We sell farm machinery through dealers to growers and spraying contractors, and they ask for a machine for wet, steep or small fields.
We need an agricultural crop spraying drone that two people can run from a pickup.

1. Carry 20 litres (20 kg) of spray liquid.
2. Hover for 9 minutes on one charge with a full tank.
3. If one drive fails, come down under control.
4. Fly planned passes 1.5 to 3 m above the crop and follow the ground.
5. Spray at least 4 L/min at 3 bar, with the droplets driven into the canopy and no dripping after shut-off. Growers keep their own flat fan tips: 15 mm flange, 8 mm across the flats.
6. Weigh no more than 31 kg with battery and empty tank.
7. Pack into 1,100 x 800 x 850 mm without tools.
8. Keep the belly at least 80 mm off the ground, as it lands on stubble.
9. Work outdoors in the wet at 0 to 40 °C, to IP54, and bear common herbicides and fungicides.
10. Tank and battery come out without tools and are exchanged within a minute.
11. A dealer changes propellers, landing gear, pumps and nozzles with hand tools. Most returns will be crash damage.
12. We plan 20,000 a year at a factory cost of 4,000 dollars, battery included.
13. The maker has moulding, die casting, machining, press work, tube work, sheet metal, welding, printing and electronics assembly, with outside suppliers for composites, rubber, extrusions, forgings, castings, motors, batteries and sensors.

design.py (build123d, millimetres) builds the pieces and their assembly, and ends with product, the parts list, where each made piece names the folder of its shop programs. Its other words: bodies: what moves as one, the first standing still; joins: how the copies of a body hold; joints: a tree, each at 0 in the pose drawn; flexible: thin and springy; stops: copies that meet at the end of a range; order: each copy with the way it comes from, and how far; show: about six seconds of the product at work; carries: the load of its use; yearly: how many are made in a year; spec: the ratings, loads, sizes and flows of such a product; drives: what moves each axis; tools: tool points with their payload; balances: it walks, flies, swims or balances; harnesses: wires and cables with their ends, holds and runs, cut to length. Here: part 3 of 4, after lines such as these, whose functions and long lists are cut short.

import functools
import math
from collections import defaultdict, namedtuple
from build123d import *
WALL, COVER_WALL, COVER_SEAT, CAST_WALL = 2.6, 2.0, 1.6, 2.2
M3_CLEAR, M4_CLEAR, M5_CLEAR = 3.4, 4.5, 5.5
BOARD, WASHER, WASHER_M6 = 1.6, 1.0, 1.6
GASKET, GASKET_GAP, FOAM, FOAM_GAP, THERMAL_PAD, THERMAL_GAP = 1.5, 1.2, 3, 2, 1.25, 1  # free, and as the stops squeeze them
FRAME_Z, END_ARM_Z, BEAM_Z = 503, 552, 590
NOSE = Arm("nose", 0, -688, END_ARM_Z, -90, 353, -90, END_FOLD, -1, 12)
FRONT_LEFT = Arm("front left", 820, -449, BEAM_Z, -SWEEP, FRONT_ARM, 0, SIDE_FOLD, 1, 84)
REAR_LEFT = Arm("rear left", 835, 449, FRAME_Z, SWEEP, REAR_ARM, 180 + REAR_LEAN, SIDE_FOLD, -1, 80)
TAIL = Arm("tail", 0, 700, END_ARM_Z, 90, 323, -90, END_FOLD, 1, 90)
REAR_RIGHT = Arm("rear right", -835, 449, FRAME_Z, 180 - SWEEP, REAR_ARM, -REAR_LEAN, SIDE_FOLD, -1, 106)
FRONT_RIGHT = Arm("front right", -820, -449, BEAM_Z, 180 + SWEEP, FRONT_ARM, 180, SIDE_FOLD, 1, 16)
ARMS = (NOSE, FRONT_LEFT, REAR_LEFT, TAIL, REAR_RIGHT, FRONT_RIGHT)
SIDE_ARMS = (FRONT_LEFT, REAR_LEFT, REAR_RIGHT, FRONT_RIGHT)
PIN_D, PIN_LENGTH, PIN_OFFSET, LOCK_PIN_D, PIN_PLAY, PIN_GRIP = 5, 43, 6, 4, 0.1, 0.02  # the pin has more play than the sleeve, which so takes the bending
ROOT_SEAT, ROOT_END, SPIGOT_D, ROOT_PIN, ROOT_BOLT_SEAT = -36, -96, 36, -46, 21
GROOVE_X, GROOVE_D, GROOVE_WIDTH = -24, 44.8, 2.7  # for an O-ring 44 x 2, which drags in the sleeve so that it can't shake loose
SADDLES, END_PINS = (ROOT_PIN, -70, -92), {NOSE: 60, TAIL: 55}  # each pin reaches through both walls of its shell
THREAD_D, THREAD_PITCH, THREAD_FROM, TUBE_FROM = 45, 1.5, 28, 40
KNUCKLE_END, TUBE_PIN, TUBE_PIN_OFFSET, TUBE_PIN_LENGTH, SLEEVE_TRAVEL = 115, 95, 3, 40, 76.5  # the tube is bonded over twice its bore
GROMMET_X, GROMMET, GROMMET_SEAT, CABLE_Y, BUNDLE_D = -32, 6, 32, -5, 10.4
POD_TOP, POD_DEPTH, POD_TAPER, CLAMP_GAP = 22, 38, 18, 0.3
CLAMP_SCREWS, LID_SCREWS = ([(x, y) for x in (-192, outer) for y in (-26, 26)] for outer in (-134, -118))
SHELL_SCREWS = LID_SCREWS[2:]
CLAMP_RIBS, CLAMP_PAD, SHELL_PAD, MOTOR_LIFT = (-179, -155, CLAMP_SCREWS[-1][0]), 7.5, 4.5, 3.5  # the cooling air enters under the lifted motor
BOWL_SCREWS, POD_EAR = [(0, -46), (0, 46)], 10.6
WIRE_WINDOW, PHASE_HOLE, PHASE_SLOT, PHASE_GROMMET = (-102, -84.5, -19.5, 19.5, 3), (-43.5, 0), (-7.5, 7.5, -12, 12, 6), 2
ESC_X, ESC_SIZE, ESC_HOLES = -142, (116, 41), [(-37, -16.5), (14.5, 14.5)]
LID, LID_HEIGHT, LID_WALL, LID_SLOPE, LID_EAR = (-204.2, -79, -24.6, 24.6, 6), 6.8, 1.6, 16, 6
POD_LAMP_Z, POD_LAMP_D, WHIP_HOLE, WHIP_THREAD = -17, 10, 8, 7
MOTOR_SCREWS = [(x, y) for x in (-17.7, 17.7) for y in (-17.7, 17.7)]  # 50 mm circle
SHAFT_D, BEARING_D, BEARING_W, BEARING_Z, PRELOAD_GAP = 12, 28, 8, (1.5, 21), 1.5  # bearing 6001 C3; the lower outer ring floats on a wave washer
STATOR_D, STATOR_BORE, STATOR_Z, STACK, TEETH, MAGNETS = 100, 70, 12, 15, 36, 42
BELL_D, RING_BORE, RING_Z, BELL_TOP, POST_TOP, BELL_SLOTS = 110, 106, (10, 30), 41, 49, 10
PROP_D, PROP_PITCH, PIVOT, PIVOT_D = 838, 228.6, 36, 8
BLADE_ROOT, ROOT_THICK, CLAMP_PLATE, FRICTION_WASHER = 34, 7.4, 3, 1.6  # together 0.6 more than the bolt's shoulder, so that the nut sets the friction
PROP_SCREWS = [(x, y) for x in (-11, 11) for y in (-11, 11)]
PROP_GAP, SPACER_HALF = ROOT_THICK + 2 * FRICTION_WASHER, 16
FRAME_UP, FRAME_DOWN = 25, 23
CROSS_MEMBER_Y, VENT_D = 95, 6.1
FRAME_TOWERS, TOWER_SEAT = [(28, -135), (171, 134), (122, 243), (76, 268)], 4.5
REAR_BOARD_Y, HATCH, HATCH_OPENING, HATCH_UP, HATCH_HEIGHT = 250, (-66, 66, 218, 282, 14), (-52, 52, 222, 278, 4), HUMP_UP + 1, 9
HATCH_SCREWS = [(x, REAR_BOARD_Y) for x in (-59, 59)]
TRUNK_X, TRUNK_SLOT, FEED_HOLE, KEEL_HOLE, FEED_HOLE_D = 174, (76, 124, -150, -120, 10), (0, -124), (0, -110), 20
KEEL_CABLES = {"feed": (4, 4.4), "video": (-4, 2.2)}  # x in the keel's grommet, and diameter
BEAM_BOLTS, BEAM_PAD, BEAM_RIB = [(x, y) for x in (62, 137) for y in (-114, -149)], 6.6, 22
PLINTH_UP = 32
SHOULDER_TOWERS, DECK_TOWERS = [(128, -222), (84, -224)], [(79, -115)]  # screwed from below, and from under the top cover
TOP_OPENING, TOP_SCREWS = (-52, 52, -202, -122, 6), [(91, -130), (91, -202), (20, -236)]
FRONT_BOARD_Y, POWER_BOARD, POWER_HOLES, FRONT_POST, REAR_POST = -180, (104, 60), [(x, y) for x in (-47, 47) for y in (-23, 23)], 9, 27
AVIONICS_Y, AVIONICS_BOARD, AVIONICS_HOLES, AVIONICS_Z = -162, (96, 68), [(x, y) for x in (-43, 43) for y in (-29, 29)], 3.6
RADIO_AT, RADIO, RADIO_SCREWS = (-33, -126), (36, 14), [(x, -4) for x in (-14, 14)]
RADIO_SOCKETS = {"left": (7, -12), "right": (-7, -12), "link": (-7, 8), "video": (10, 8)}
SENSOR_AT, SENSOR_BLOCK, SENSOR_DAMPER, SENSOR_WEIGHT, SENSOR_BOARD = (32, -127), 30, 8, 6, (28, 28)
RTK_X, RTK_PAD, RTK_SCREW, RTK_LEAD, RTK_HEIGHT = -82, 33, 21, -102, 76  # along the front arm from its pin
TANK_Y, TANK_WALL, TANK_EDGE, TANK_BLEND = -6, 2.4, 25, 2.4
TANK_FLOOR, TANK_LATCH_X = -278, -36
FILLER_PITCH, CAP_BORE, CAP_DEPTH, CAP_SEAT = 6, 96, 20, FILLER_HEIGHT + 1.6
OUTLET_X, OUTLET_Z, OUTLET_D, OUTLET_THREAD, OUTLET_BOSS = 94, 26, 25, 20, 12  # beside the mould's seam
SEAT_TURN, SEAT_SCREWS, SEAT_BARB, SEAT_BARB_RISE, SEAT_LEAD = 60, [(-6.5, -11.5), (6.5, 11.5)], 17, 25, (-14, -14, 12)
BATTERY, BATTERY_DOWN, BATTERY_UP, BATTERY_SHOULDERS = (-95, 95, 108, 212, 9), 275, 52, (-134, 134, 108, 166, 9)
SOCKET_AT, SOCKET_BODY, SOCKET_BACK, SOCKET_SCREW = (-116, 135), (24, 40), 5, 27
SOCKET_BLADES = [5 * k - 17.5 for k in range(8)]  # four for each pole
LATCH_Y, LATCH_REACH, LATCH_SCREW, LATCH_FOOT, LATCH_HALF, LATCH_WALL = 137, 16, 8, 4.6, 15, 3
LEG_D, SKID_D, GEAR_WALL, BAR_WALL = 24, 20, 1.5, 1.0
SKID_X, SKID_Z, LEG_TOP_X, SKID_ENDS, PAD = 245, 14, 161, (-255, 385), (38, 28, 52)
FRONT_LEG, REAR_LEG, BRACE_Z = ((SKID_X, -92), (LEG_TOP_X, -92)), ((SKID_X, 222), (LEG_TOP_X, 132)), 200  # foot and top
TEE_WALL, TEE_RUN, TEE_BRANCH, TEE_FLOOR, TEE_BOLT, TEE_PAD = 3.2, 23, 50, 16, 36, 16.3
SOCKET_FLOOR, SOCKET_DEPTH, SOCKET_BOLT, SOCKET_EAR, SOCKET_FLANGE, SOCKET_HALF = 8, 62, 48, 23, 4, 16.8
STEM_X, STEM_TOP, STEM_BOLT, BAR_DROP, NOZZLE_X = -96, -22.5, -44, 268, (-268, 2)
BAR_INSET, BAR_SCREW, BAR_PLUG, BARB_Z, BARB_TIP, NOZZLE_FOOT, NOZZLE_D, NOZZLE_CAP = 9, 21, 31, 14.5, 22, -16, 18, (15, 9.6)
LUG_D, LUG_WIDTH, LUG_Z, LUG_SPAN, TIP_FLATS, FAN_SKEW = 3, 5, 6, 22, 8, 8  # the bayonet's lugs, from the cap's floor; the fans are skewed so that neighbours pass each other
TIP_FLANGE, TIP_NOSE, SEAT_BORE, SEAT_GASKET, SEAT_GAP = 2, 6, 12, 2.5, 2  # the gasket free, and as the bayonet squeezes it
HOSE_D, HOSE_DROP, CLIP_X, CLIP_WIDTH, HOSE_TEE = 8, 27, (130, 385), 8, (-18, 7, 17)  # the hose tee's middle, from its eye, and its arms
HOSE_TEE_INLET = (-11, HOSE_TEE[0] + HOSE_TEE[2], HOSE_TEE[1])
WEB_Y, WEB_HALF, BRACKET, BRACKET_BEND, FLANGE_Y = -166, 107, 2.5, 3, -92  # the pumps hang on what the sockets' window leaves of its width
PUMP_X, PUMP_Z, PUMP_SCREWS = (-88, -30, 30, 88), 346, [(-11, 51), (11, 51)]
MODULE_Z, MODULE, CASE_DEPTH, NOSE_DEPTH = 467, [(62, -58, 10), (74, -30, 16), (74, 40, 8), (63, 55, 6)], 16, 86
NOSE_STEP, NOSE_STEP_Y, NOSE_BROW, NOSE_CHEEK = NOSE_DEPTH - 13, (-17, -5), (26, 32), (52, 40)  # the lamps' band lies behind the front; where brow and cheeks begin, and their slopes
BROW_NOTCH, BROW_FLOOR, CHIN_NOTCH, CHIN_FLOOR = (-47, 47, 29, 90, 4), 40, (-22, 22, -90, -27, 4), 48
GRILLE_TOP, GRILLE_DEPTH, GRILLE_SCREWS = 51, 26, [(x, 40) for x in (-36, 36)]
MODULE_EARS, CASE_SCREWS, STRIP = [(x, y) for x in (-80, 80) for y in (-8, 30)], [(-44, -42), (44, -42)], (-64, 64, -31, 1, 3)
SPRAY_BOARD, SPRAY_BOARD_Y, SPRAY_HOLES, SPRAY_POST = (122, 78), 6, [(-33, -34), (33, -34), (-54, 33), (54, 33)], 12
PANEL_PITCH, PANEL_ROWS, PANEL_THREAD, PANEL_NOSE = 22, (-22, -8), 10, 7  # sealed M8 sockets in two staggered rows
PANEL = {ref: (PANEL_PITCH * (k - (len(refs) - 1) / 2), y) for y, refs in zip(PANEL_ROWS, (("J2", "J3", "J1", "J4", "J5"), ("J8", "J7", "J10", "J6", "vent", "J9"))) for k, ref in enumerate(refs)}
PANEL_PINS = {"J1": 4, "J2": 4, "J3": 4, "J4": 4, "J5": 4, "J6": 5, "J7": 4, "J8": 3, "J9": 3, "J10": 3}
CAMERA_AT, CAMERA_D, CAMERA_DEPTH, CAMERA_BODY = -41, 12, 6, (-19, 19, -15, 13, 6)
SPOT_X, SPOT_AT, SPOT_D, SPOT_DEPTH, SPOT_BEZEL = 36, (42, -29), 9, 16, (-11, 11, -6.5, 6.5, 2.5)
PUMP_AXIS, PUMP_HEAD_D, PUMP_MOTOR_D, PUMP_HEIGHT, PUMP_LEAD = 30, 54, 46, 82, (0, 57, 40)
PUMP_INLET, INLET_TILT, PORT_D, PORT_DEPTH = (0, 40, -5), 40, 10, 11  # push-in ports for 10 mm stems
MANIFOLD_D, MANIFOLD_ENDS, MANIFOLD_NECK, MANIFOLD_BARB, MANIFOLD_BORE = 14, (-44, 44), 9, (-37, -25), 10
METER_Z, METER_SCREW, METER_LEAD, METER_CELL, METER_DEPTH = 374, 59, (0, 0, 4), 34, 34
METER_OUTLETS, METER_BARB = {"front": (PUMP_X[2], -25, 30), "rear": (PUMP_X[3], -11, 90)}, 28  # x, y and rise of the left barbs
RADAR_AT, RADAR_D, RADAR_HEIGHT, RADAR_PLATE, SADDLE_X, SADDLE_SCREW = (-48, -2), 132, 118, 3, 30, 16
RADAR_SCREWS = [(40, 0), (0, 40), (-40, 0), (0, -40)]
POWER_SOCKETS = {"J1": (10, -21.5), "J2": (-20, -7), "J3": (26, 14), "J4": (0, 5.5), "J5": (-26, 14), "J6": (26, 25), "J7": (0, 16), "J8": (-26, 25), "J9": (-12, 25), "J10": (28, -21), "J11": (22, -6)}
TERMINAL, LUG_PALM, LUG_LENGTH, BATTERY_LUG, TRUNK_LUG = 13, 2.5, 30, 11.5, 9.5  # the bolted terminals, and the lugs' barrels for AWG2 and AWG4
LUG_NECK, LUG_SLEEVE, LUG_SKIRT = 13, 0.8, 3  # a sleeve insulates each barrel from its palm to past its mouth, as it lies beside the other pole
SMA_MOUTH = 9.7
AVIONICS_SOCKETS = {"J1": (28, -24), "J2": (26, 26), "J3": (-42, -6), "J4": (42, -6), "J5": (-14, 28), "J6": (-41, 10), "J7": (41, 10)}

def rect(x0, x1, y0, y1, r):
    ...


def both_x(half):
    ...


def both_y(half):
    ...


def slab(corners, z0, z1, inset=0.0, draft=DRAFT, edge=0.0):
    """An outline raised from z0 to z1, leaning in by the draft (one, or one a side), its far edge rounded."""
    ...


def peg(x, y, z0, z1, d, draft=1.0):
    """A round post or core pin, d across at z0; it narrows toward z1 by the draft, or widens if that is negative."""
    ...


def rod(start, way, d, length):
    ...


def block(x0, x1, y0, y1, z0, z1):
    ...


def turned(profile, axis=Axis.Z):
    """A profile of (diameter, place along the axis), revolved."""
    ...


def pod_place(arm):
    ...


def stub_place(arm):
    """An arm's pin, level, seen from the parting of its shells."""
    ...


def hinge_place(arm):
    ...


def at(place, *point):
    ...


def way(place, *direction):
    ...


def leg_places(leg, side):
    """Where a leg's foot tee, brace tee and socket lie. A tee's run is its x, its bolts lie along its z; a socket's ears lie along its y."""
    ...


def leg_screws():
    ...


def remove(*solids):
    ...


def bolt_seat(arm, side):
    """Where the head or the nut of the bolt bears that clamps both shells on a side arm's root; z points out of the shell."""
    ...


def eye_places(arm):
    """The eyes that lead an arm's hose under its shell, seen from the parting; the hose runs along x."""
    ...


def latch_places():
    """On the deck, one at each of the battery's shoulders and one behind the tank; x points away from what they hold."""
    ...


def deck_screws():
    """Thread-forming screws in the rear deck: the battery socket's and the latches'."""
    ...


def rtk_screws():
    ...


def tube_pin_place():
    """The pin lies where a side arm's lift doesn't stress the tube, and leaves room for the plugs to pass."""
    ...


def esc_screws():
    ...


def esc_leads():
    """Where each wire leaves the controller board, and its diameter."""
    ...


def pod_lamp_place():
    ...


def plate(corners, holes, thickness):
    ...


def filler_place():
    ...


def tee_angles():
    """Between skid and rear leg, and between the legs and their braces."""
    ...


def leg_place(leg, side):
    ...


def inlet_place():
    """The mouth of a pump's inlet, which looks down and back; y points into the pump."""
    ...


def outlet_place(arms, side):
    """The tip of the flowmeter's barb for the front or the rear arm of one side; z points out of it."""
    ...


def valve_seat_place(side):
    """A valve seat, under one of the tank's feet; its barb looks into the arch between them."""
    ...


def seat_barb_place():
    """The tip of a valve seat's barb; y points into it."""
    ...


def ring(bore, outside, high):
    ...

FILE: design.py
def wave_washer():
    """Three waves, squeezed from 3 mm."""
    rims = [Edge.make_spline([at(Rot(Z=30 * k), d / 2, 0, PRELOAD_GAP / 2 * (1 + math.cos(k * math.pi / 2)) - 0.15) for k in range(12)], periodic=True) for d in (22, 27.4)]
    return Solid.extrude(Face.make_surface_from_curves(*rims), (0, 0, 0.3))


def blade_bolt():
    with BuildPart() as bolt:
        add(turned([(0, -27), (5, -27), (6, -26.5), (6, -16), (PIVOT_D, -16), (PIVOT_D, 0), (13, 0), (13, 5), (12, 5.5), (0, 5.5)]))
        with BuildSketch(Plane.XY.offset(5.5)):
            RegularPolygon(2.3, 6)
        extrude(amount=-3.3, mode=Mode.SUBTRACT)
    return bolt.part


def thermal_pad():
    """It is widest under the bridge."""
    half, narrow, start, end = ESC_SIZE[1] / 2, 11, ESC_X - 56, WIRE_WINDOW[0] - 0.5
    return plate(both_y([(start, -narrow, 1), (ESC_X - 14, -narrow, 1), (ESC_X - 14, -half, 1), (ESC_X + 9, -half, 1), (ESC_X + 9, -narrow, 1), (end, -narrow, 1)]), [], THERMAL_PAD)


def potting():
    """Poured into the upturned mount's window, it seals the controller's room and grips the soldered leads."""
    with BuildPart() as part:
        add(slab(rect(*WIRE_WINDOW), POD_TOP + THERMAL_GAP, POD_TOP - CAST_WALL, draft=3))
        remove(*[peg(ESC_X + x, y, 15, 25, d, 0) for x, y, d in esc_leads()])
    return part.part


def pod_lamp():
    with BuildPart() as lamp:
        add([slab(rect(-12, 12, -8, 8, 4), 0, 3, draft=10, edge=1), peg(0, 0, 0, -6, POD_LAMP_D - 0.1, 0)])
    return lamp.part


def whip_antenna():
    return turned([(0, -104), (5, -104), (7, -102), (8, -8), (13, -4), (13, 0), (WHIP_HOLE, 0), (WHIP_HOLE, WHIP_THREAD), (0, WHIP_THREAD)])


def rtk_antenna():
    with BuildPart() as antenna:
        add(turned([(0, 0), (54, 0), (53, 16), (40, 22), (27, RTK_HEIGHT - 4), (22, RTK_HEIGHT), (0, RTK_HEIGHT)]))
        remove(*[h for y in (-RTK_SCREW, RTK_SCREW) for h in (peg(0, y, 0, 3, M3_CLEAR, 0), peg(0, y, 2.5, 60, 7, 0))])
    return antenna.part


def camera():
    """Its neck is bonded into the hole from outside."""
    depth = NOSE_STEP - CHIN_FLOOR - 2
    with BuildPart() as unit:
        add([slab(rect(*CAMERA_BODY), 0, depth, edge=4), peg(0, 0, 0, -CAMERA_DEPTH, CAMERA_D - 0.1, 0)])
        add(Pos(Z=depth) * turned([(0, 0), (18, 0), (17, 5), (13, 5), (12, 4), (0, 4.4)]))
    return unit.part


def spot_lamp():
    with BuildPart() as lamp:
        add([slab(rect(*SPOT_BEZEL), 0, 2, draft=10), peg(0, 0, 0, -SPOT_DEPTH, SPOT_D - 0.1, 0)])
        remove(slab(rect(*SPOT_BEZEL), 2, 1.4, 1.8))
    return lamp.part


def pump():
    """y = 0 is its foot, through which its outlet's stem passes. The motor stands on the round diaphragm head."""
    head, motor, axis = PUMP_HEAD_D, PUMP_MOTOR_D, Pos(0, PUMP_AXIS)
    with BuildPart() as part:
        add(axis * turned([(0, 0), (head - 4, 0), (head - 2, 16), (head, 16), (head, 22), (head - 2, 22), (head - 3, 34), (motor, 40), (motor, 68), (motor - 1.5, 68), (motor - 2.5, PUMP_HEIGHT), (0, PUMP_HEIGHT)]))
        rims = part.edges().filter_by(GeomType.CIRCLE).sort_by(Axis.Z)
        fillet([rims[0], rims[-1]], 8)
        add([axis * Rot(Z=45 + 90 * k) * Pos(head / 2 - 2, 0) * turned([(0, 5), (5.5, 5), (5.5, 8), (8, 8), (8, 30), (0, 30)]) for k in range(4)])
        add(Plane.XZ * slab(rect(-16, 16, 19, 57, 6), 0, -16, draft=0))
        add([inlet_place() * rod((0, 0, 0), (0, 1, 0), PORT_D + 7, 18), rod((0, 0, METER_Z - PUMP_Z), (0, -1, 0), PORT_D, BRACKET + PORT_DEPTH), rod(PUMP_LEAD, (0, 0, -1), 7, 12)])
        remove(inlet_place() * rod((0, 0, 0), (0, 1, 0), PORT_D, PORT_DEPTH), *[rod((x, 0, z), (0, 1, 0), 4, 8) for x, z in PUMP_SCREWS])
    return part.part


def flowmeter():
    """Four round cells on a bar, each with a bleed knob in front and a port behind for its pump's stem."""
    cell = Rot(X=90) * peg(0, 0, 0, METER_DEPTH, METER_CELL, 2)
    cell = cell.fillet(5, cell.edges().filter_by(GeomType.CIRCLE).sort_by(Axis.Y)[:1]) + Rot(X=90) * peg(0, 0, METER_DEPTH, METER_DEPTH + 6, 13, 6)
    with BuildPart() as meter:
        add(Plane.XZ * slab(rect(PUMP_X[0], PUMP_X[-1], -12, 12, 10), 0, METER_DEPTH - 10, edge=8))
        add([Pos(x, 0) * cell for x in PUMP_X])
        add([outlet_place(arms, side) * peg(0, 0, 0, -14, 6, 0) for arms in METER_OUTLETS for side in (1, -1)])
        remove(*[rod((x, 0, 0), (0, -1, 0), PORT_D, PORT_DEPTH + 1) for x in PUMP_X], *[rod((x, 0, 0), (0, -1, 0), 4, 8) for x in (-METER_SCREW, METER_SCREW)])
    return meter.part


def radar():
    with BuildPart() as drum:
        add(turned([(0, -RADAR_HEIGHT), (RADAR_D - 4, -RADAR_HEIGHT), (RADAR_D, -34), (RADAR_D + 4, -34), (RADAR_D + 4, -24), (RADAR_D - 30, 0), (0, 0)]))
        fillet(drum.edges().filter_by(GeomType.CIRCLE).sort_by(Axis.Z)[0], 14)
        remove(*[peg(x, y, 0, -8, 4, 0) for x, y in RADAR_SCREWS])
    return drum.part


def battery_socket():
    x, y = (size / 2 for size in SOCKET_BODY)
    with BuildPart() as socket:
        add([slab(rect(-x, x, -y, y, 2), 0, -SOCKET_BACK, draft=0), slab(rect(-x - 3, x + 3, -SOCKET_SCREW - 5, SOCKET_SCREW + 5, 4), 0, 2.5, draft=0)])
        add([block(-7, 7, v - 0.6, v + 0.6, 2.5, 16) for v in SOCKET_BLADES])
        remove(*[peg(0, v, 0, 3, M3_CLEAR, 0) for v in (-SOCKET_SCREW, SOCKET_SCREW)])
    return socket.part


def battery():
    """z = 0 is the deck on which its shoulders rest; the right one holds the floating contacts that grip the socket's blades."""
    y = (BATTERY[2] + BATTERY[3]) / 2
    with BuildPart() as pack:
        add([slab(rect(*BATTERY), BATTERY_UP, -BATTERY_DOWN, draft=0, edge=6), slab(rect(*BATTERY_SHOULDERS), BATTERY_UP, 0, draft=0)])
        add(block(-58, 58, y - 9, y + 9, BATTERY_UP, BATTERY_UP + 26))
        fillet(pack.edges().filter_by(Axis.Y).group_by(Axis.Z)[-1], 12)
        remove(block(-46, 46, y - 26, y + 26, BATTERY_UP - 10, BATTERY_UP + 15))
        remove(Pos(*SOCKET_AT) * block(-15.5, 15.5, -40, 40, 0, 6.5), *[Pos(*SOCKET_AT) * block(-8.5, 8.5, v - 0.6, v + 0.6, 0, 18) for v in SOCKET_BLADES])
        remove(*[block(x - 3, x + 3, BATTERY[3] - 2, BATTERY[3], 20 - BATTERY_DOWN, -60) for x in range(-72, 73, 16)])
    return pack.part


def outlet_boss():
    """z = 0 is the face that is spun onto the tank's sole."""
    return turned([(OUTLET_THREAD, -OUTLET_BOSS), (30, -OUTLET_BOSS), (30, -3), (35, -3), (35, 0), (OUTLET_D - 0.1, 0), (OUTLET_D - 0.1, TANK_WALL), (OUTLET_THREAD, TANK_WALL)])


def outlet_valve():
    """z = 0 is its seal on the boss. It is shut until the pin in its seat lifts it."""
    return turned([(0, -19), (13, -19), (16, -17), (16, -6), (31, -6), (31, 0), (OUTLET_THREAD, 0), (OUTLET_THREAD, 13), (17, 14), (16, 45), (0, 45)])


def valve_seat():
    """A funnel leads the valve's spigot into the socket, which floats 2 mm each way and seals with an O-ring."""
    with BuildPart() as seat:
        add(turned([(0, 0), (40, 0), (40, 28), (37, 28), (35, 18), (16.1, 14), (16.1, 4), (0, 4)]))
        add(seat_barb_place() * rod((0, 0, 0), (0, 1, 0), 9, SEAT_BARB))
        remove(*[peg(x, y, 0, 8, 4, 0) for x, y in SEAT_SCREWS])
    return seat.part


def panel_socket():
    """z = 0 is its seal on the inside of the case; the board lies on its back."""
    back = SPRAY_POST - COVER_WALL
    return turned([(0, back), (12.4, back), (12.4, 0), (PANEL_THREAD, 0), (PANEL_THREAD, -PANEL_NOSE), (8.1, -PANEL_NOSE), (8.1, 0.5), (0, 0.5)])


def power_terminal():
    with BuildPart() as terminal:
        Box(TERMINAL, TERMINAL, TERMINAL, align=(Align.CENTER, Align.CENTER, Align.MIN))
        Hole(3)
    return terminal.part


def cable_lug(barrel):
    """The cable leaves along +x."""
    with BuildPart() as lug:
        add([slab(rect(-7, LUG_NECK, -7, 7, 5), 0, LUG_PALM, draft=0), rod((10, 0, barrel / 2), (1, 0, 0), barrel, LUG_LENGTH - 10)])
        Hole(3.2)
    return lug.part


def lug_sleeve(barrel):
    return Pos(LUG_NECK, 0, barrel / 2) * Rot(Y=90) * ring(barrel, barrel + 2 * LUG_SLEEVE, LUG_LENGTH + LUG_SKIRT - LUG_NECK)


def radio():
    half, high = RADIO[0] / 2, RADIO[1]
    with BuildPart() as unit:
        add([slab(rect(-half, half, -half, half, 3), 0, high, draft=0), *[peg(*RADIO_SOCKETS[side], high, high + SMA_MOUTH, 6.3, 0) for side in ("left", "right")]])
        remove(*[h for x, y in RADIO_SCREWS for h in (peg(x, y, 0, 3, M3_CLEAR, 0), peg(x, y, 2.5, high, 6.4, 0))])
    return unit.part


def hose_tee():
    """Its eye lies on z = 0; the inlet points up along +y beside the eye."""
    y, z, reach = HOSE_TEE
    with BuildPart() as fitting:
        add([slab(rect(-5.5, 5.5, y, 5.5, 5), 0, 2, draft=0), rod((-reach, y, z), (1, 0, 0), 12, 2 * reach), rod(HOSE_TEE_INLET, (0, -1, 0), 11, reach)])
        remove(peg(0, 0, 0, 2, M4_CLEAR, 0))
    return fitting.part


def spray_tip():
    with BuildPart() as tip:
        add(turned([(1, -TIP_NOSE), (9, -TIP_NOSE), (12, 3 - TIP_NOSE), (12, 0), (15, 0), (15, TIP_FLANGE), (5, TIP_FLANGE), (5, 4 - TIP_NOSE), (1, 2 - TIP_NOSE)]))
        remove(block(-7, 7, -0.6, 0.6, -TIP_NOSE, 1.5 - TIP_NOSE), *[Rot(Z=turn) * block(-7, 7, TIP_FLATS / 2, 7, -TIP_NOSE, 0) for turn in (0, 180)])
    return tip.part


def check_strainer():
    return turned([(6, 0), (13.8, 0), (13.8, 1), (10.4, 1), (10, 26), (6, 26)])


# ---------------------------------------------------------------- where each copy lies, in the order of assembly

PLACES, BODIES, EYES, SOCKETS = defaultdict(list), defaultdict(list), {}, {}
ORDER, JOINS, JOINTS, STOPS, DRIVES = [], [], [], [], []
UP, DOWN, OUT, FLIP = (0, 0, 1), (0, 0, -1), (1, 0, 0), Rot(X=180)
DECK_Z, KEEL_Z = FRAME_Z + FRAME_UP, FRAME_Z - FRAME_DOWN
TANK_PLACE = Pos(0, TANK_Y, DECK_Z) * Rot(X=90)
MODULE_PLACE = Pos(0, WEB_Y - CASE_DEPTH, MODULE_Z) * Rot(X=90)
METER_PLACE = Pos(0, WEB_Y, METER_Z)
RADAR_PLACE = Pos(*RADAR_AT, BRACE_Z + SKID_D / 2)


def copy_of(piece, place, body):
    PLACES[piece].append(place)
    BODIES[body].append(f"{piece}-{len(PLACES[piece])}")
    return BODIES[body][-1]


def place_of(copy):
    piece, number = copy.rsplit("-", 1)
    return PLACES[piece][int(number) - 1]

def fit(piece, places, came=UP, travel=40, body="frame", steps=ORDER):
    """One step of the assembly: one copy or several, which come from the way `came` in the piece's own frame."""
    several = places if isinstance(places, list) else [places]
    names = [copy_of(piece, place, body) for place in several]
    steps.append({"put": names, "from": way(several[0], *came), "travel": travel})
    return names if several is places else names[0]


def fit_group(name, steps, came, travel):
    ORDER.extend([{"group": name, "steps": steps}, {"put": ["@" + name], "from": came, "travel": travel}])


def join(how, one, *others):
    JOINS.extend([one, other, how] for other in others)


def through_bolt(place, nut_z=TEE_PAD, **where):
    fit("Tee bolt", place * FLIP * Pos(Z=TEE_PAD), travel=45, **where)
    fit("Tee nut", place * Pos(Z=nut_z), travel=12, **where)


def fit_power_board(name, y, z):
    """Returns the tops of its two terminals."""
    place, steps = Pos(0, y, z) * Rot(Z=180 * (y < 0)), []
    terminals = [place * Pos(*POWER_SOCKETS[ref], BOARD) for ref in ("J1", "J2")]
    join("solder", fit("Power board", place, steps=steps), *fit("Power terminal", terminals, steps=steps))
    fit_group(f"{name} power board", steps, UP, 70)
    fit("Cover screw", [place * Pos(*hole, BOARD) for hole in POWER_HOLES])
    return [terminal * Pos(Z=TERMINAL) for terminal in terminals]


def sleeved_lugs(piece, places):
    return [copy_of(name, place, "frame") for place in places for name in (piece, f"{piece} sleeve")]


def bolt_lugs(terminals, count):
    fit("Washer M6", [top * Pos(Z=count * LUG_PALM) for top in terminals], travel=70)
    fit("Terminal screw, thread lock", [top * Pos(Z=count * LUG_PALM + WASHER_M6) for top in terminals], travel=80)


def fit_radio_and_sensors(tub):
    place = Pos(*RADIO_AT, DECK_Z + WALL + FRONT_POST)
    fit("Radio", place, travel=70)
    fit("Cover screw", [place * Pos(x, y, 2.5) for x, y in RADIO_SCREWS])
    floor = Pos(*SENSOR_AT, DECK_Z + WALL)
    damper = fit("Sensor damper", floor, travel=70)
    weight = fit("Sensor weight", floor * Pos(Z=SENSOR_DAMPER + SENSOR_WEIGHT / 2), travel=70)
    join("glue", damper, tub, weight)
    join("glue", weight, fit("Sensor board", floor * Pos(Z=SENSOR_DAMPER + SENSOR_WEIGHT), travel=70))


def fit_frame():
    lower = fit("Frame lower shell", Pos(Z=FRAME_Z))
    join("press", lower, *fit("Leg insert", [Pos(p) * FLIP for p in leg_screws()], travel=15))  # heat-set
    terminals = fit_power_board("rear", REAR_BOARD_Y, KEEL_Z + WALL + REAR_POST)
    ORDER.append({"put": sleeved_lugs("Trunk lug", terminals), "from": UP, "travel": 40})
    roots = {arm: fit("Side hinge root", hinge_place(arm), way(Rot(X=-arm.lean), *UP), 60) for arm in (REAR_LEFT, REAR_RIGHT)}
    upper = fit("Frame upper shell", Pos(Z=FRAME_Z), travel=60)
    fit("Frame screw", [Pos(x, y, FRAME_Z + TOWER_SEAT) for x, y in both_x(FRAME_TOWERS)], travel=90)
    roots[TAIL] = fit("End hinge root", hinge_place(TAIL), OUT, 70)
    join("press", upper, fit("Vent valve", Pos(0, CROSS_MEMBER_Y, DECK_Z)))
    join("press", lower, fit("Vent valve", Pos(0, CROSS_MEMBER_Y, KEEL_Z) * FLIP))
    fit("Battery socket", Pos(*SOCKET_AT, DECK_Z))  # its leads go through the cut-out first, and are bolted on through the hatch
    lugs = sleeved_lugs("Battery lug", [top * Pos(Z=LUG_PALM) * Rot(Z=180) for top in terminals])
    ORDER.append({"put": lugs, "path": [(0, 0, 15), (5, 5, 0), (0, 0, 60)]})
    bolt_lugs(terminals, 2)
    for piece, place in zip(("Battery latch", "Battery latch", "Tank latch"), latch_places()):
        fit(piece, Pos(Z=DECK_Z) * place * Rot(X=90), (0, 1, 0))
    for piece, spots, z in zip(("Cover screw", "Frame screw"), deck_screws(), (2.5, LATCH_WALL)):
        fit(piece, [Pos(x, y, DECK_Z + z) for x, y in spots], travel=60)

    tub = fit("Beam lower shell", Pos(Z=BEAM_Z))
    fit("Pump bracket", Pos(Z=KEEL_Z), DOWN)
    fit("Frame washer", [Pos(x, y, DECK_Z + BEAM_PAD) for x, y in both_x(BEAM_BOLTS)], travel=70)
    fit("Beam bolt", [Pos(x, y, DECK_Z + BEAM_PAD + WASHER) for x, y in both_x(BEAM_BOLTS)], travel=130)
    fit("Frame washer", [Pos(x, y, KEEL_Z) * FLIP for x, y in both_x(BEAM_BOLTS) if abs(x) > WEB_HALF], travel=15)
    fit("Frame nut", [Pos(x, y, KEEL_Z - (BRACKET if abs(x) < WEB_HALF else WASHER)) * FLIP for x, y in both_x(BEAM_BOLTS)], travel=15)
    terminals = fit_power_board("front", FRONT_BOARD_Y, DECK_Z + WALL + FRONT_POST)
    ORDER.append({"put": sleeved_lugs("Trunk lug", [top * Rot(Z=180) for top in terminals]), "from": UP, "travel": 70})
    bolt_lugs(terminals, 1)
    fit_radio_and_sensors(tub)
    roots[NOSE] = fit("End hinge root", hinge_place(NOSE), OUT, 70)
    roots |= {arm: fit("Side hinge root", hinge_place(arm), way(Rot(X=-arm.lean), *UP), 60) for arm in (FRONT_LEFT, FRONT_RIGHT)}
    cap = fit("Beam upper shell", Pos(Z=BEAM_Z))
    fit("Frame screw", [Pos(x, y, BEAM_Z + TOWER_SEAT) for x, y in both_x(DECK_TOWERS)], travel=60)
    fit("Frame screw", [Pos(x, y, BEAM_Z - TOWER_SEAT) * FLIP for x, y in both_x(SHOULDER_TOWERS)], travel=70)
    join("glue", upper, lower, tub)  # structural acrylic on primed faces; it also seals the seams
    join("glue", cap, tub)
    for arm, shells in {NOSE: [tub], FRONT_LEFT: [tub, cap], REAR_LEFT: [lower, upper], TAIL: [upper], REAR_RIGHT: [lower, upper], FRONT_RIGHT: [tub, cap]}.items():
        join("glue", roots[arm], *shells)
        fit("Sleeve O-ring", hinge_place(arm) * Pos(GROOVE_X, 0) * Rot(Y=90), travel=45)
    for arm, length in END_PINS.items():
        join("press", fit(f"{arm.name.capitalize()} root pin", hinge_place(arm) * Pos(ROOT_PIN, PIN_OFFSET, -length / 2), travel=70), roots[arm])
    for arm in SIDE_ARMS:
        head, foot = (Pos(Z=arm.z) * bolt_seat(arm, side) for side in (1, -1))
        fit("Root bolt", head, travel=65)
        fit("Frame washer", foot, travel=15)
        fit("Frame nut", foot * Pos(Z=WASHER), travel=15)
        EYES[arm] = fit("Hose eye", [Pos(Z=arm.z) * place * Location(Plane.YZ) for place in eye_places(arm)], (0, -1, 0), 15)
        join("glue", tub if arm.y < 0 else lower, *EYES[arm])
    fit("RTK antenna", [Pos(Z=BEAM_Z + RTK_PAD) * stub_place(arm) * Pos(RTK_X, 0) for arm in (FRONT_LEFT, FRONT_RIGHT)])
    fit("Cover screw", [Pos(p) * Pos(Z=BEAM_Z + 2.5) for p in rtk_screws()], travel=80)
    return roots


def fit_halves(piece, place, steps):
    fit(f"{piece} half A", place, UP, 25, steps=steps)
    fit(f"{piece} half B", place, DOWN, 25, steps=steps)


def fit_landing_gear():
    for leg, end in ((FRONT_LEG, "Front"), (REAR_LEG, "Rear")):
        steps = []
        fit("Brace", Pos(0, leg_places(leg, 1)[1].position.Y, BRACE_Z) * Location(Plane((0, 0, 0), OUT, way(leg_places(leg, 1)[1], *UP))), steps=steps)
        for side, hand in ((1, "left"), (-1, "right")):
            foot, knee, top = leg_places(leg, side)
            fit("Front leg" if leg == FRONT_LEG else f"Rear leg {hand}", leg_place(leg, side), OUT, 220, steps=steps)
            fit_halves("Brace tee", knee, steps)
            if leg == FRONT_LEG:
                fit("Square tee", foot, (0, -1, 0), steps=steps)
            else:
                fit_halves("Raked tee", foot, steps)
            fit(f"{end} leg socket", top, travel=65, steps=steps)
            nuts_aft = Rot(X=90 + 90 * side)
            for place in (knee * nuts_aft, knee * Rot(Z=tee_angles()[1]) * Pos(TEE_BOLT, 0) * nuts_aft, leg_place(leg, side) * Pos(TEE_BOLT, 0)):
                through_bolt(place, steps=steps)
            through_bolt(top * Pos(Z=-SOCKET_BOLT) * Rot(Y=90) * Pos(Z=0.9), TEE_PAD - 1.8, steps=steps)
        fit_group(f"{end} trestle", steps, DOWN, 60)
    fit("Leg screw, thread lock", [Pos(p) * Pos(Z=-SOCKET_FLANGE) * FLIP for p in leg_screws()], travel=18)
    for side in (1, -1):
        place = leg_places(FRONT_LEG, side)[0] * Pos(FRONT_LEG[0][1], 0)
        skid = fit("Skid", place, OUT, 520)
        for leg in (FRONT_LEG, REAR_LEG):
            through_bolt(leg_places(leg, side)[0])
        for y, turn in zip(SKID_ENDS, (90, -90)):
            join("press", fit("Skid pad", Pos(side * SKID_X, y, SKID_Z) * Rot(X=turn), travel=50), skid)


def fit_motor(arm, top):
    """The motor is built aside, its bell is balanced with putty between the vanes, and it comes down on the mount's pilot."""
    still, turning, steps = f"{arm.name} arm", f"{arm.name} rotor", []
    base = fit("Motor base", top, body=still, steps=steps)
    stator = fit("Stator", top, body=still, steps=steps)
    inner = []
    for z in BEARING_Z[::-1]:
        rings = [copy_of("Bearing outer ring", top * Pos(Z=z), still), copy_of("Bearing inner ring", top * Pos(Z=z), turning)]
        steps.append({"put": rings, "from": DOWN, "travel": 35})
        inner.append(rings[1])
        if z == BEARING_Z[1]:
            between = top * Pos(Z=BEARING_Z[0] + BEARING_W)
            join("glue", base, fit("Bearing spacer", between * Pos(Z=PRELOAD_GAP), DOWN, body=still, steps=steps))  # retaining compound; it holds the upper outer ring
            fit("Preload wave washer", between, DOWN, body=still, steps=steps)
            fit("Shaft spacer", between, DOWN, body=turning, steps=steps)
    spun = top * Rot(Z=arm.prop - arm.heading)
    bell_steps = []
    bell = fit("Motor bell", spun, body=turning, steps=bell_steps)
    magnets = fit("Magnet ring", spun, DOWN, body=turning, steps=bell_steps)
    shaft = fit("Motor shaft", spun, travel=55, body=turning, steps=bell_steps)
    steps += [{"group": f"{arm.name} bell", "steps": bell_steps}, {"put": [f"@{arm.name} bell"], "from": UP, "travel": 40}]
    fit("Shaft washer", top * Pos(Z=BEARING_Z[0]) * FLIP, body=turning, steps=steps)
    fit("Shaft screw, thread lock", top * Pos(Z=BEARING_Z[0] - 1.2) * FLIP, body=turning, steps=steps)
    fit_group(f"{arm.name} motor", steps, UP, 30)
    fit("Motor screw, thread lock", [top * Pos(x, y, -MOTOR_LIFT - CAST_WALL - 2) * FLIP for x, y in MOTOR_SCREWS], body=still)
    join("glue", stator, base)
    join("glue", magnets, bell)
    join("press", shaft, bell, *inner)
    JOINTS.append({"name": turning, "type": "hinge", "on": still, "moves": turning, "at": at(top, 0, 0, STATOR_Z), "axis": UP})
    DRIVES.append({"joint": turning, "by": [stator, magnets], "rated": 5, "peak": 5.8, "speed": 3885 * 6})  # 0.127 N m an ampere at 40 and 46 A; the speed is without load
    return spun


def fit_propeller(arm, spun):
    """The blades are sorted into pairs by their moment about the pivot."""
    rotor, place = f"{arm.name} rotor", spun * Pos(Z=POST_TOP + CLAMP_PLATE)
    pivots = [place * Rot(Z=turn) * Pos(PIVOT, 0) for turn in (0, 180)]
    where = {"body": rotor, "steps": []}
    fit("Clamp plate", place * Pos(Z=-CLAMP_PLATE), **where)
    spacer = fit("Clamp spacer", place, **where)
    washers = fit("Friction washer", pivots, **where)
    for pivot, washer, letter in zip(pivots, washers, "AB"):
        name = f"{arm.name} blade {letter}"
        copy = fit("Propeller blade CCW" if arm.hand > 0 else "Propeller blade CW", pivot * Pos(Z=PROP_GAP / 2), body=name, steps=where["steps"])
        JOINTS.append({"name": name, "type": "hinge", "on": rotor, "moves": name, "at": at(pivot, 0, 0, PROP_GAP / 2), "axis": UP, "range": [-90, 90], "holds_by": [washer, copy]})
        STOPS.extend({"joint": name, "at": end, "between": [copy, spacer]} for end in (-90, 90))
    fit("Friction washer", [pivot * Pos(Z=PROP_GAP - FRICTION_WASHER) for pivot in pivots], **where)
    fit("Clamp plate", place * Pos(Z=PROP_GAP), **where)
    fit("Blade bolt", [pivot * Pos(Z=PROP_GAP + CLAMP_PLATE) for pivot in pivots], **where)
    fit("Washer M6", [pivot * Pos(Z=-CLAMP_PLATE) * FLIP for pivot in pivots], **where)
    fit("Blade nut", [pivot * Pos(Z=-CLAMP_PLATE - WASHER_M6) * FLIP for pivot in pivots], **where)
    fit_group(f"{arm.name} propeller", where["steps"], UP, 30)
    fit("Long screw, thread lock", [place * Pos(x, y, PROP_GAP + CLAMP_PLATE) for x, y in PROP_SCREWS], body=rotor)


def hose_side(arm):
    """The hose runs down the side of the stem that faces outward when the arm is folded."""
    return -1 if math.cos(math.radians(arm.lean)) > 0 else 1


def fit_spray_bar(arm):
    bar = pod_place(arm) * Pos(Z=-BAR_DROP) * Rot(X=90)
    cross = bar * Pos(STEM_X, 0) * Rot(Y=90 + 90 * hose_side(arm))
    where = {"body": f"{arm.name} arm", "steps": []}
    fit("Square tee", cross, **where)
    fit("Spray bar", bar, (-1, 0, 0), 120, **where)
    fit("Spray stem", cross * Rot(Z=90), OUT, **where)
    through_bolt(cross, **where)
    fit("Hose tee", cross * Pos(0, TEE_BOLT, TEE_PAD), **where)
    through_bolt(cross * Pos(0, TEE_BOLT), TEE_PAD + 2, **where)
    for x, turn in zip(NOZZLE_X, (0, 180)):
        nozzle = bar * Pos(x, 0) * Rot(Y=turn)
        foot = nozzle * Pos(0, NOZZLE_FOOT) * Rot(X=-90)
        barrel = fit("Nozzle body", nozzle, (-1, 0, 0), **where)
        fit("Cover screw", nozzle * Pos(BAR_SCREW, 0, SKID_D / 2), **where)
        fit("Check strainer", foot, DOWN, **where)
        floor, aside = foot * Pos(Z=-TIP_FLANGE - SEAT_GAP), where | {"steps": []}
        cap = fit("Nozzle cap", floor, **aside)
        fit("Spray tip", floor * Rot(Z=FAN_SKEW), **aside)
        fit("Seat gasket", floor * Pos(Z=TIP_FLANGE), **aside)
        where["steps"] += [{"group": cap, "steps": aside["steps"]}, {"put": ["@" + cap], "from": DOWN, "travel": 15, "turn": {"at": foot.position, "axis": UP, "angle": -90}}]
        join("snap", cap, barrel)
    fit_group(f"{arm.name} spray bar", where["steps"], DOWN, 45)
    through_bolt(bar * Pos(STEM_X, BAR_DROP + STEM_BOLT, 1), TEE_PAD - 2, body=where["body"])


def stowed(arm):
    """What is set before an arm folds: the sleeve is run back, and both blades are laid along the arm, the rear ones a little outward."""
    toe = {REAR_LEFT: -10, REAR_RIGHT: 10}.get(arm, 0)
    across = (arm.heading + 90 + toe - arm.prop + 180) % 360 - 180
    return {f"{arm.name} sleeve": SLEEVE_TRAVEL / THREAD_PITCH * 360, f"{arm.name} rotor": across, f"{arm.name} blade A": 90, f"{arm.name} blade B": -90}


def fit_arm(arm, root):
    body, hinge, pod = f"{arm.name} arm", hinge_place(arm), pod_place(arm)
    top, sprays = pod * Pos(Z=POD_TOP), arm in SIDE_ARMS
    join("press", root, fit("Arm grommet", hinge * Pos(GROMMET_X, 0) * Rot(Y=90), travel=45))
    knuckle = fit("Hinge knuckle", hinge, OUT, body=body)
    join("press", knuckle, fit("Hinge pin", hinge * Pos(0, PIN_OFFSET, -PIN_LENGTH / 2), travel=50, body=body))
    sleeve = fit("Lock sleeve", hinge, OUT, 155, f"{arm.name} sleeve")
    pipe = fit(f"{arm.name.capitalize()} arm tube", hinge, OUT, 80, body)
    join("glue", pipe, knuckle)
    join("press", knuckle, fit("Tube pin", hinge * tube_pin_place() * Pos(Z=-TUBE_PIN_LENGTH / 2), travel=45, body=body))
    for x in CLIP_X * sprays:
        join("glue", pipe, fit("Hose clip", pod * Pos(x - arm.length, 0) * Rot(X=30 * hose_side(arm) * (x > CLIP_X[0])) * Rot(Y=90), travel=arm.length - x - 110, body=body))
    mount = fit("Motor mount", pod, body=body)
    join("clamp", pipe, mount, fit("Clamp cap", pod, DOWN, body=body))
    fit("Motor screw, thread lock", [pod * Pos(x, y, -CLAMP_PAD) * FLIP for x, y in CLAMP_SCREWS], body=body)
    join("press", mount, fit("Motor grommet", top * Pos(*PHASE_HOLE), body=body))
    spun = fit_motor(arm, top * Pos(Z=MOTOR_LIFT))
    join("glue", mount, fit("Thermal pad", top, body=body))  # self-adhesive
    fit("Controller board", top * Pos(ESC_X, 0, THERMAL_GAP), body=body)
    fit("Controller screw, thread lock", [top * Pos(x, y, THERMAL_GAP + BOARD) for x, y in esc_screws()], body=body)
    resin = copy_of("Potting", pod, body)
    ORDER.append({"put": [resin], "in_place": "poured"})
    join("glue", mount, resin)
    fit("Lid gasket", top, body=body)
    fit("Controller lid", top * Pos(Z=GASKET_GAP), travel=22, body=body)
    fit("Lid screw, thread lock", [top * Pos(x, y, GASKET_GAP + LID_EAR) for x, y in LID_SCREWS], body=body)
    where = {"body": body, "steps": []}
    shell = fit("Pod shell" if sprays else "End pod shell", pod, **where)
    join("glue", shell, fit("Red pod lamp" if arm.y < 0 else "Green pod lamp", pod * pod_lamp_place(), **where))
    if sprays and arm.y < 0:
        fit("Whip antenna", pod * Pos(Z=-POD_DEPTH), DOWN, **where)
        fit("Antenna nut, thread lock", pod * Pos(Z=COVER_WALL - POD_DEPTH), **where)
    fit_group(f"{arm.name} pod shell", where["steps"], DOWN, 40)
    fit("Short screw, thread lock", [pod * Pos(x, y, -SHELL_PAD) * FLIP for x, y in SHELL_SCREWS], body=body)
    fit("Cover screw", [pod * Pos(x, y, -2.5) * FLIP for x, y in BOWL_SCREWS], travel=50, body=body)
    if sprays:
        fit_spray_bar(arm)
    fit_propeller(arm, spun)

    first = stowed(arm)
    if arm in (FRONT_LEFT, FRONT_RIGHT):
        behind = REAR_LEFT if arm.x > 0 else REAR_RIGHT
        first |= stowed(behind) | {f"{behind.name} fold": behind.fold}
    JOINTS.append({"name": f"{arm.name} sleeve", "type": "screw", "on": body, "moves": f"{arm.name} sleeve", "at": at(hinge, TUBE_FROM - 5, 0, 0), "axis": way(hinge, *OUT),
                   "pitch": THREAD_PITCH, "range": [0, first[f"{arm.name} sleeve"]], "comes_out": True})
    # The sleeve holds only the open arm; a folded one lies at its stop and is strapped for transport
    JOINTS.insert(0, {"name": f"{arm.name} fold", "type": "hinge", "on": "frame", "moves": body, "at": at(hinge, 0, PIN_OFFSET, 0), "axis": way(hinge, *UP),
                      "range": [0, arm.fold], "after": first, "holds_by": [sleeve, root]})
    STOPS.extend({"joint": f"{arm.name} fold", "at": end, "between": [knuckle, root]} for end in (0, arm.fold))


def fit_spray_module():
    forward, back = Rot(X=90), Rot(X=-90)
    board, floor, soldered, steps = MODULE_PLACE * Pos(0, SPRAY_BOARD_Y, SPRAY_POST - CASE_DEPTH), MODULE_PLACE * Pos(Z=-CASE_DEPTH), [], []
    card = fit("Spray board", board, steps=soldered)
    for ref, pins in PANEL_PINS.items():
        SOCKETS[ref] = fit(f"Panel socket {pins}-pole", floor * Pos(*PANEL[ref], COVER_WALL), DOWN, steps=soldered)
    join("solder", card, *SOCKETS.values())
    join("press", fit("Module case", MODULE_PLACE, steps=steps), fit("Vent valve", floor * Pos(*PANEL["vent"]) * FLIP, steps=steps))
    steps += [{"group": "spray board", "steps": soldered}, {"put": ["@spray board"], "from": (0, -1, 0), "travel": 40}]
    fit("Panel nut", [floor * Pos(*PANEL[ref]) * FLIP for ref in PANEL_PINS], steps=steps)
    fit("Cover screw", [board * Pos(*hole, BOARD) for hole in SPRAY_HOLES], steps=steps)
    fit_group("spray module", steps, (0, -1, 0), 40)
    fit("Cover screw", [Pos(x, WEB_Y + BRACKET, MODULE_Z + y) * back for x, y in CASE_SCREWS])
    join("press", "Frame lower shell-1", fit("Keel grommet", Pos(*KEEL_HOLE, KEEL_Z), DOWN, 12))
    fit("Nose gasket", MODULE_PLACE)
    rim, steps = MODULE_PLACE * Pos(Z=FOAM_GAP), []
    cover = fit("Nose cover", rim, steps=steps)
    join("glue", cover, fit("Camera", rim * Pos(0, CAMERA_AT, CHIN_FLOOR), steps=steps), *fit("Spot lamp", [rim * Pos(x, y, NOSE_STEP) for x, y in both_x([SPOT_AT])[::-1]], steps=steps))
    join("press", cover, fit("Vent valve", rim * Pos(0, GRILLE_SCREWS[0][1], BROW_FLOOR), steps=steps))
    fit("Nose grille", rim * Pos(Z=BROW_FLOOR), travel=50, steps=steps)
    fit("Cover screw", [rim * Pos(x, y, BROW_FLOOR + COVER_SEAT) for x, y in GRILLE_SCREWS], travel=60, steps=steps)
    fit_group("nose cover", steps, (0, -1, 0), 30)
    fit("Cover screw", [rim * Pos(x, y, 2.5) for x, y in MODULE_EARS])
    fit("Flowmeter", METER_PLACE, (0, -1, 0))
    fit("Unit screw, thread lock", [METER_PLACE * Pos(x, BRACKET) * back for x in (-METER_SCREW, METER_SCREW)])
    pumps = fit("Pump", [Pos(x, WEB_Y + BRACKET, PUMP_Z) for x in PUMP_X], (0, 1, 0))
    fit("Unit screw, thread lock", [Pos(x + u, WEB_Y, PUMP_Z + v) * forward for x in PUMP_X for u, v in PUMP_SCREWS], travel=14)
    for side, pair in ((-1, pumps[:2]), (1, pumps[2:])):
        place, steps = Pos(side * sum(PUMP_X[2:]) / 2, WEB_Y + BRACKET, PUMP_Z) * inlet_place() * Pos(0, -MANIFOLD_NECK) * Rot(Y=90 - 90 * side), []
        manifold = fit("Suction manifold", place, steps=steps)
        join("press", manifold, *pair, fit("Manifold plug", place * Pos(MANIFOLD_ENDS[1], 0) * Rot(Y=90), steps=steps))
        fit_group(manifold.lower(), steps, way(place, 0, -1, 0), 20)
    for side, piece, place, saddles_x in ((-1, "Radar plate", RADAR_PLACE, (-SADDLE_X, SADDLE_X)), (1, "Seat plate", Pos(OUTLET_X, FRONT_LEG[0][1], BRACE_Z + SKID_D / 2), [0])):
        steps = []
        carrier = fit(piece, place, steps=steps)
        fit("Valve seat", valve_seat_place(side), steps=steps)
        fit("Unit screw, thread lock", [valve_seat_place(side) * Pos(x, y, -RADAR_PLATE) * FLIP for x, y in SEAT_SCREWS], steps=steps)
        fit_group(piece.lower(), steps, UP, 40)
        saddles_at = [Pos(place.position.X + x, FRONT_LEG[0][1], BRACE_Z) for x in saddles_x]
        join("clamp", "Brace-1", carrier, *fit("Radar saddle", saddles_at, DOWN))
        fit("Short screw, thread lock", [saddle * Pos(0, y, SKID_D / 2 + RADAR_PLATE) for saddle in saddles_at for y in (-SADDLE_SCREW, SADDLE_SCREW)])
    fit("Radar", RADAR_PLACE, DOWN)
    fit("Unit screw, thread lock", [RADAR_PLACE * Pos(x, y, RADAR_PLATE) for x, y in RADAR_SCREWS])


def fit_covers():
    top, steps = Pos(Z=BEAM_Z + PLINTH_UP + FOAM_GAP), []
    board = top * Pos(0, AVIONICS_Y, AVIONICS_Z) * Rot(Y=180)
    fit("Top gasket", top * Pos(Z=-FOAM_GAP))
    fit("Top cover", top, steps=steps)
    fit("Avionics board", board, steps=steps)
    fit("Cover screw", [board * Pos(*hole, BOARD) for hole in AVIONICS_HOLES], steps=steps)
    fit_group("avionics", steps, UP, 40)
    fit("Cover screw", [top * Pos(x, y, COVER_SEAT) for x, y in both_x(TOP_SCREWS)])
    hatch = Pos(Z=FRAME_Z + HATCH_UP + FOAM_GAP)
    fit("Hatch gasket", hatch * Pos(Z=-FOAM_GAP))
    fit("Rear hatch", hatch)
    fit("Cover screw", [hatch * Pos(x, y, COVER_SEAT) for x, y in HATCH_SCREWS])


def fit_tank_and_battery():
    seat, steps = TANK_PLACE * filler_place() * Pos(Z=CAP_SEAT), []
    tank = fit("Tank", TANK_PLACE, steps=steps)
    soles = [Pos(x, TANK_Y - OUTLET_Z, DECK_Z + TANK_FLOOR) for x in (-OUTLET_X, OUTLET_X)]
    join("weld", tank, *fit("Outlet boss", soles, DOWN, steps=steps))
    fit("Outlet valve", [sole * Pos(Z=-OUTLET_BOSS) for sole in soles], DOWN, 55, steps=steps)
    where = {"body": "filler cap", "steps": []}
    join("press", fit("Filler cap", seat, **where), fit("Filler gasket", seat * Pos(Z=-2), DOWN, **where), fit("Vent valve", seat * Pos(Z=3.4), **where))
    steps += [{"group": "filler cap", "steps": where["steps"]}, {"put": ["@filler cap"], "from": way(seat, *UP), "travel": CAP_DEPTH + 6, "lead": FILLER_PITCH, "at": seat.position}]
    JOINTS.append({"name": "filler cap", "type": "screw", "on": "frame", "moves": "filler cap", "at": at(seat, 0, 0, -10), "axis": way(seat, *UP),
                   "pitch": FILLER_PITCH, "range": [0, 1080], "comes_out": True})
    fit_group("tank", steps, UP, 330)
    join("snap", tank, "Tank latch-1")
    join("rests", tank, "Frame upper shell-1")
    join("snap", fit("Battery", Pos(Z=DECK_Z), travel=350), "Battery latch-1", "Battery latch-2")


ROOTS = fit_frame()
fit_landing_gear()
for each in ARMS:
    fit_arm(each, ROOTS[each])
fit_spray_module()
fit_covers()
fit_tank_and_battery()


# ---------------------------------------------------------------- wiring and hoses
# VBAT, 51.8 V: 127 A in hover, 240 A with all six drives at their rating (the pack is then empty in 5.5 minutes), 276 A for seconds. Battery (its own switch cuts all drives;
#   fuse and protection inside), 280 A socket, AWG2 leads, bolted terminals of the rear power board; from there, lug on lug, the AWG4 trunk in the left rail to the front one.
#   So each board carries three arms only, 138 A at most.
# Each motor, 21 A in hover, 40 A rated and 46 A peak: XT90 and a 4 mm2 pair through hinge and arm, its controller's 100 V bridge, and three 4 mm2 leads.
#   No brake or encoder: the controller reads the back voltage. Motor, controller and leads are changed as one unit; the plugs pass through tube and hinge.
# The motors' CAN bus and a serial throttle line that backs it up stay inside frame and arms; their trunk lies in the right rail, and each power board ends the bus.
#   Spray board, flowmeter and radar have a second bus, AUX, whose transceivers bear the battery's voltage.
# +12V, 1 A, on each controller: gate drivers and the pod lamp. +3V3 from it: processor and current amplifiers.
# VAVI, 51.8 V, 2 A fuse: radio (two whip antennas, video from the camera) and avionics board (+5V, +3V3: processor, barometers, sensor board, two RTK antennas with compasses).
# VSPRAY, 51.8 V, 4 A fuse: spray board, four pumps with their own drivers (0.5 A each), radar (0.3 A). Its +12V, 1 A: flowmeter, camera, two spot lamps. Two level switches.
#   Every plug outside the housings is a sealed M8.
# Liquid: tank, two self-sealing valves in their seats, two hoses and manifolds, four pumps plugged into the flowmeter, four arm hoses, tees, eight nozzles.

FREE_LENGTHS = {
    "Battery lead 1": [207], "Battery lead 2": [195], "Power trunk": [33, 65, 62, 38, 240, 67, 230], "CAN trunk": [400, 70, 380], "Avionics feed": [135],
    "Radio link": [115], "Sensor lead": [135], "Spray feed": [50, 165], "Video": [36, 135], "RTK lead 1": [170], "Compass lead 1": [175], "RTK lead 2": [170],
    "Compass lead 2": [175], "Nose arm": [53, 54, 69, 80, 92, 252], "Nose motor": [95], "Nose lamp": [65, 130], "Front left arm": [36, 56, 69, 80, 125, 170, 175, 542],
    "Front left motor": [95], "Front left lamp": [65, 130], "Rear left arm": [52, 70, 69, 80, 210, 567], "Rear left motor": [95], "Rear left lamp": [65, 130],
    "Tail arm": [52, 56, 69, 80, 57, 225], "Tail motor": [95], "Tail lamp": [65, 130], "Rear right arm": [52, 70, 69, 80, 210, 567], "Rear right motor": [95],
    "Rear right lamp": [65, 130], "Front right arm": [36, 56, 69, 80, 110, 170, 175, 542], "Front right motor": [95], "Front right lamp": [65, 130], "Pump 1": [95],
    "Pump 2": [74], "Pump 3": [74], "Pump 4": [95], "Flowmeter": [143], "Radar": [70, 258], "Level switch 1": [72, 247], "Spot lamp 1": [125],
    "Level switch 2": [72, 247], "Spot lamp 2": [125], "Camera": [120], "Suction hose 1": [115], "Suction hose 2": [115], "Front left hose": [230, 202, 258, 287],
    "Front left nozzle hose 1": [136], "Front left nozzle hose 2": [66], "Rear left hose": [286, 240, 220, 258, 320], "Rear left nozzle hose 1": [136],
    "Rear left nozzle hose 2": [66], "Rear right hose": [286, 240, 220, 258, 315], "Rear right nozzle hose 1": [136], "Rear right nozzle hose 2": [66],
    "Front right hose": [230, 202, 258, 297], "Front right nozzle hose 1": [136], "Front right nozzle hose 2": [66],
}
HARNESSES = []
AFT, FORE = (0, 1, 0), (0, -1, 0)
M8_PINS = (1, 3, 2, 4)  # plus, minus, and the two signals


def harness(name, after, ends, runs, holds=None, cover=None, **conductors):
    """Each run names its ends and holds, with the fitter's points between them; the free lengths are taken in turn from the table. A cover lies on the last run."""
    lengths = iter(FREE_LENGTHS.get(name, [0] * 20))
    runs = [[item for stop in run[:-1] for item in ([stop, next(lengths)] if isinstance(stop, str) else [stop])] + run[-1:] for run in runs]
    if cover:
        runs[-1] = {"via": runs[-1], "cover": cover}
    HARNESSES.append({"name": name, "after": after, "ends": ends, "holds": holds or {}, "runs": runs, **conductors})


def socket(board, ref, **more):
    return {"board": board, "ref": ref, "keyed": "coloured collar, and the lead's length", **more}


def unit_end(copy, by, point, out, row=OUT, **more):
    place = place_of(copy)
    return {"on": copy, "by": by, "at": at(place, *point), "out": way(place, *out), "row": way(place, *row), **more}


def radio_socket(name, by):
    return unit_end("Radio-1", by, (*RADIO_SOCKETS[name], RADIO[1] + SMA_MOUTH * (by == "SMA")), UP, keyed="coloured collar")


def panel_end(ref):
    return unit_end(SOCKETS[ref], f"M8 {PANEL_PINS[ref]}", (0, 0, -PANEL_NOSE), DOWN, keyed="coloured collar, and the lead's length")


def lug_end(lug, terminal, barrel):
    return unit_end(lug, "ring M6", (LUG_LENGTH, 0, barrel / 2), OUT, UP) | {"on": f"Power terminal-{terminal}", "drawn": lug, "after": lug}


def on_side(side, *points):
    return [(side * x, y, z) for x, y, z in points]


def cable(kind, d, cores, start="a", end="b"):
    return {"kind": kind, "d": d, "from": start, "to": end} | ({"cores": [[net, str(a), str(b), colour, amps] for net, a, b, colour, amps in cores]} if cores else {})


def pin_to_pin(kind, d, nets, amps, pins_a=range(1, 9), pins_b=range(1, 9)):
    colours = ("red", "black", "yellow", "green", "white", "blue", "brown", "grey")
    return cable(kind, d, [(*core, amps if k < 2 else 0.05) for k, core in enumerate(zip(nets.split(), pins_a, pins_b, colours))])


def command_cable(start="a", end="b"):
    return pin_to_pin("4x0.08 screened twisted-pair cable", 3, "BACKUP CANH CANL GND", 0.05) | {"from": start, "to": end}


def coax(start="a", end="b"):
    return cable("coax RG178", 1.8, [], start, end)


def lead(name, after, a, b, points, conductor, holds=None):
    harness(name, after, {"a": a, "b": b}, [["a", *points, "b"]], holds, **({"cables": [conductor]} if isinstance(conductor, dict) else {"wires": conductor}))


def hose(colour, d=HOSE_D):
    return cable(f"{colour} PU hose", d, []) | {"colour": colour}


def rail_holds(side, radius):
    return {name: {"by": "glue", "on": "Frame lower shell-1", "at": (side * TRUNK_X, y, KEEL_Z + WALL + radius), "along": FORE} for name, y in (("aft", 45), ("fore", -20))}

def wire_supply():
    poles = {1: ("GND", "black"), 2: ("VBAT", "red")}
    for k, x, points in ((1, 6, [(-110, 158, 495), (-106, 205, 515), (-78, 227, 530)]), (2, -6, [(-121, 158, 495), (-116, 205, 517), (-92, 237, 532)])):
        net, colour = poles[k]
        lead(f"Battery lead {k}", "Battery socket-1", unit_end("Battery socket-1", "lead", (x, -12, -SOCKET_BACK), DOWN), lug_end(f"Battery lug-{k}", k, BATTERY_LUG),
             points, [[net, "a.1", "b.1", f"AWG2 silicone {colour}", 160]])
    corner = [(172, -88, 503), (157, -124, 503), (127, -132, 505), (100, -130, 529)]
    ends = {f"{board} {k}": lug_end(f"Trunk lug-{k + first}", k + first, TRUNK_LUG) for board, first in (("rear", 0), ("front", 2)) for k in poles}
    forks = {"rear fork": {"at": (72, 234, 530), "along": (1, -0.15, 0)}, "front fork": {"at": (78, -152, 559), "along": (-0.7, -0.65, 0.3)}}
    harness("Power trunk", "Trunk lug-1", ends,
            [["rear 1", "rear fork"], ["rear 2", "rear fork"], ["front fork", "front 1"], ["front fork", "front 2"],
             ["rear fork", (102, 216, 526), (110, 185, 515), (120, 140, 508), (155, 92, 496), "aft", "fore", *corner, "front fork"]], rail_holds(1, 8.6) | forks,
            wires=[[net, f"rear {k}.1", f"front {k}.1", f"AWG4 silicone {colour}", 120] for k, (net, colour) in poles.items()])
    lead("CAN trunk", "Trunk lug-1", socket("Power board-1", "J9", out=UP), socket("Power board-2", "J9", out=UP, after="Trunk lug-3"),
         [*on_side(-1, (22, 278, 542), (48, 276, 537), (62, 258, 503), (72, 240, 488), (92, 222, 487), (103, 190, 486), (106, 130, 486), (155, 92, 487)), "aft", "fore",
          *on_side(-1, *corner, (80, -150, 562), (40, -215, 570))], command_cable(), rail_holds(-1, 1.6))


def wire_avionics():
    front, avionics = "Power board-2", "Avionics board-1"

    def through_keel(name):
        x = KEEL_CABLES[name][0]
        return ["keel", (x, FEED_HOLE[1], DECK_Z)], {"keel": {"by": "Keel grommet-1", "at": (x, KEEL_HOLE[1], KEEL_Z + 1), "along": UP}}

    lead("Avionics feed", "Top gasket-1", socket(front, "J10"), socket(avionics, "J1"), [(-55, -172, 585)], pin_to_pin("8x0.14 twisted-pair cable", 4.6, "VAVI GND CANH CANL AUXH AUXL BACKUP GND", 0.3))
    lead("Radio link", "Top gasket-1", radio_socket("link", "Micro-Fit 2x2"), socket(avionics, "J2"), [(-55, -135, 590)], pin_to_pin("4x0.14 cable", 3.2, "VAVI GND RADIO_TX RADIO_RX", 0.1))
    lead("Sensor lead", "Top gasket-1", socket("Sensor board-1", "J1"), socket(avionics, "J5"), [(45, -140, 590)],
         [[net, f"a.{pin}", f"b.{pin}", f"AWG30 silicone {'red' if pin == 1 else 'black'}", 0.01] for pin, net in enumerate("+3V3 SCL1 SDA1 SCL2 SDA2 GND".split(), 1)])
    points, holds = through_keel("feed")
    lead("Spray feed", "Keel grommet-1", panel_end("J1"), socket(front, "J11"), [*points, (-6, -148, 582)],
         pin_to_pin("4x0.34 twisted-pair cable", KEEL_CABLES["feed"][1], "VSPRAY GND AUXH AUXL", 2.5, M8_PINS), holds)
    points, holds = through_keel("video")
    lead("Video", "Keel grommet-1", panel_end("J10"), radio_socket("video", "JST GH 2"), [*points, (-6, -122, 575)], pin_to_pin("2x0.08 screened cable", KEEL_CABLES["video"][1], "VIDEO GND", 0.02, M8_PINS), holds)
    for k, side in ((1, 1), (2, -1)):
        antenna, aerial = f"RTK antenna-{k}", unit_end(avionics, "SMA", (*AVIONICS_SOCKETS[f"J{k + 2}"], SMA_MOUTH), UP, keyed="coloured collar")
        lead(f"RTK lead {k}", antenna, unit_end(antenna, "lead", (RTK_LEAD - RTK_X, -2 * side, 0), DOWN), aerial, on_side(side, (125, -186, 607), (95, -175, 580), (55, -172, 582)), coax())
        lead(f"Compass lead {k}", antenna, unit_end(antenna, "lead", (RTK_LEAD - RTK_X, 2 * side, 0), DOWN), socket(avionics, f"J{k + 5}"), on_side(side, (125, -178, 607), (95, -158, 584), (55, -152, 590)),
             pin_to_pin("4x0.08 screened cable", 2.8, f"+3V3 GND SCL{k} SDA{k}", 0.01))
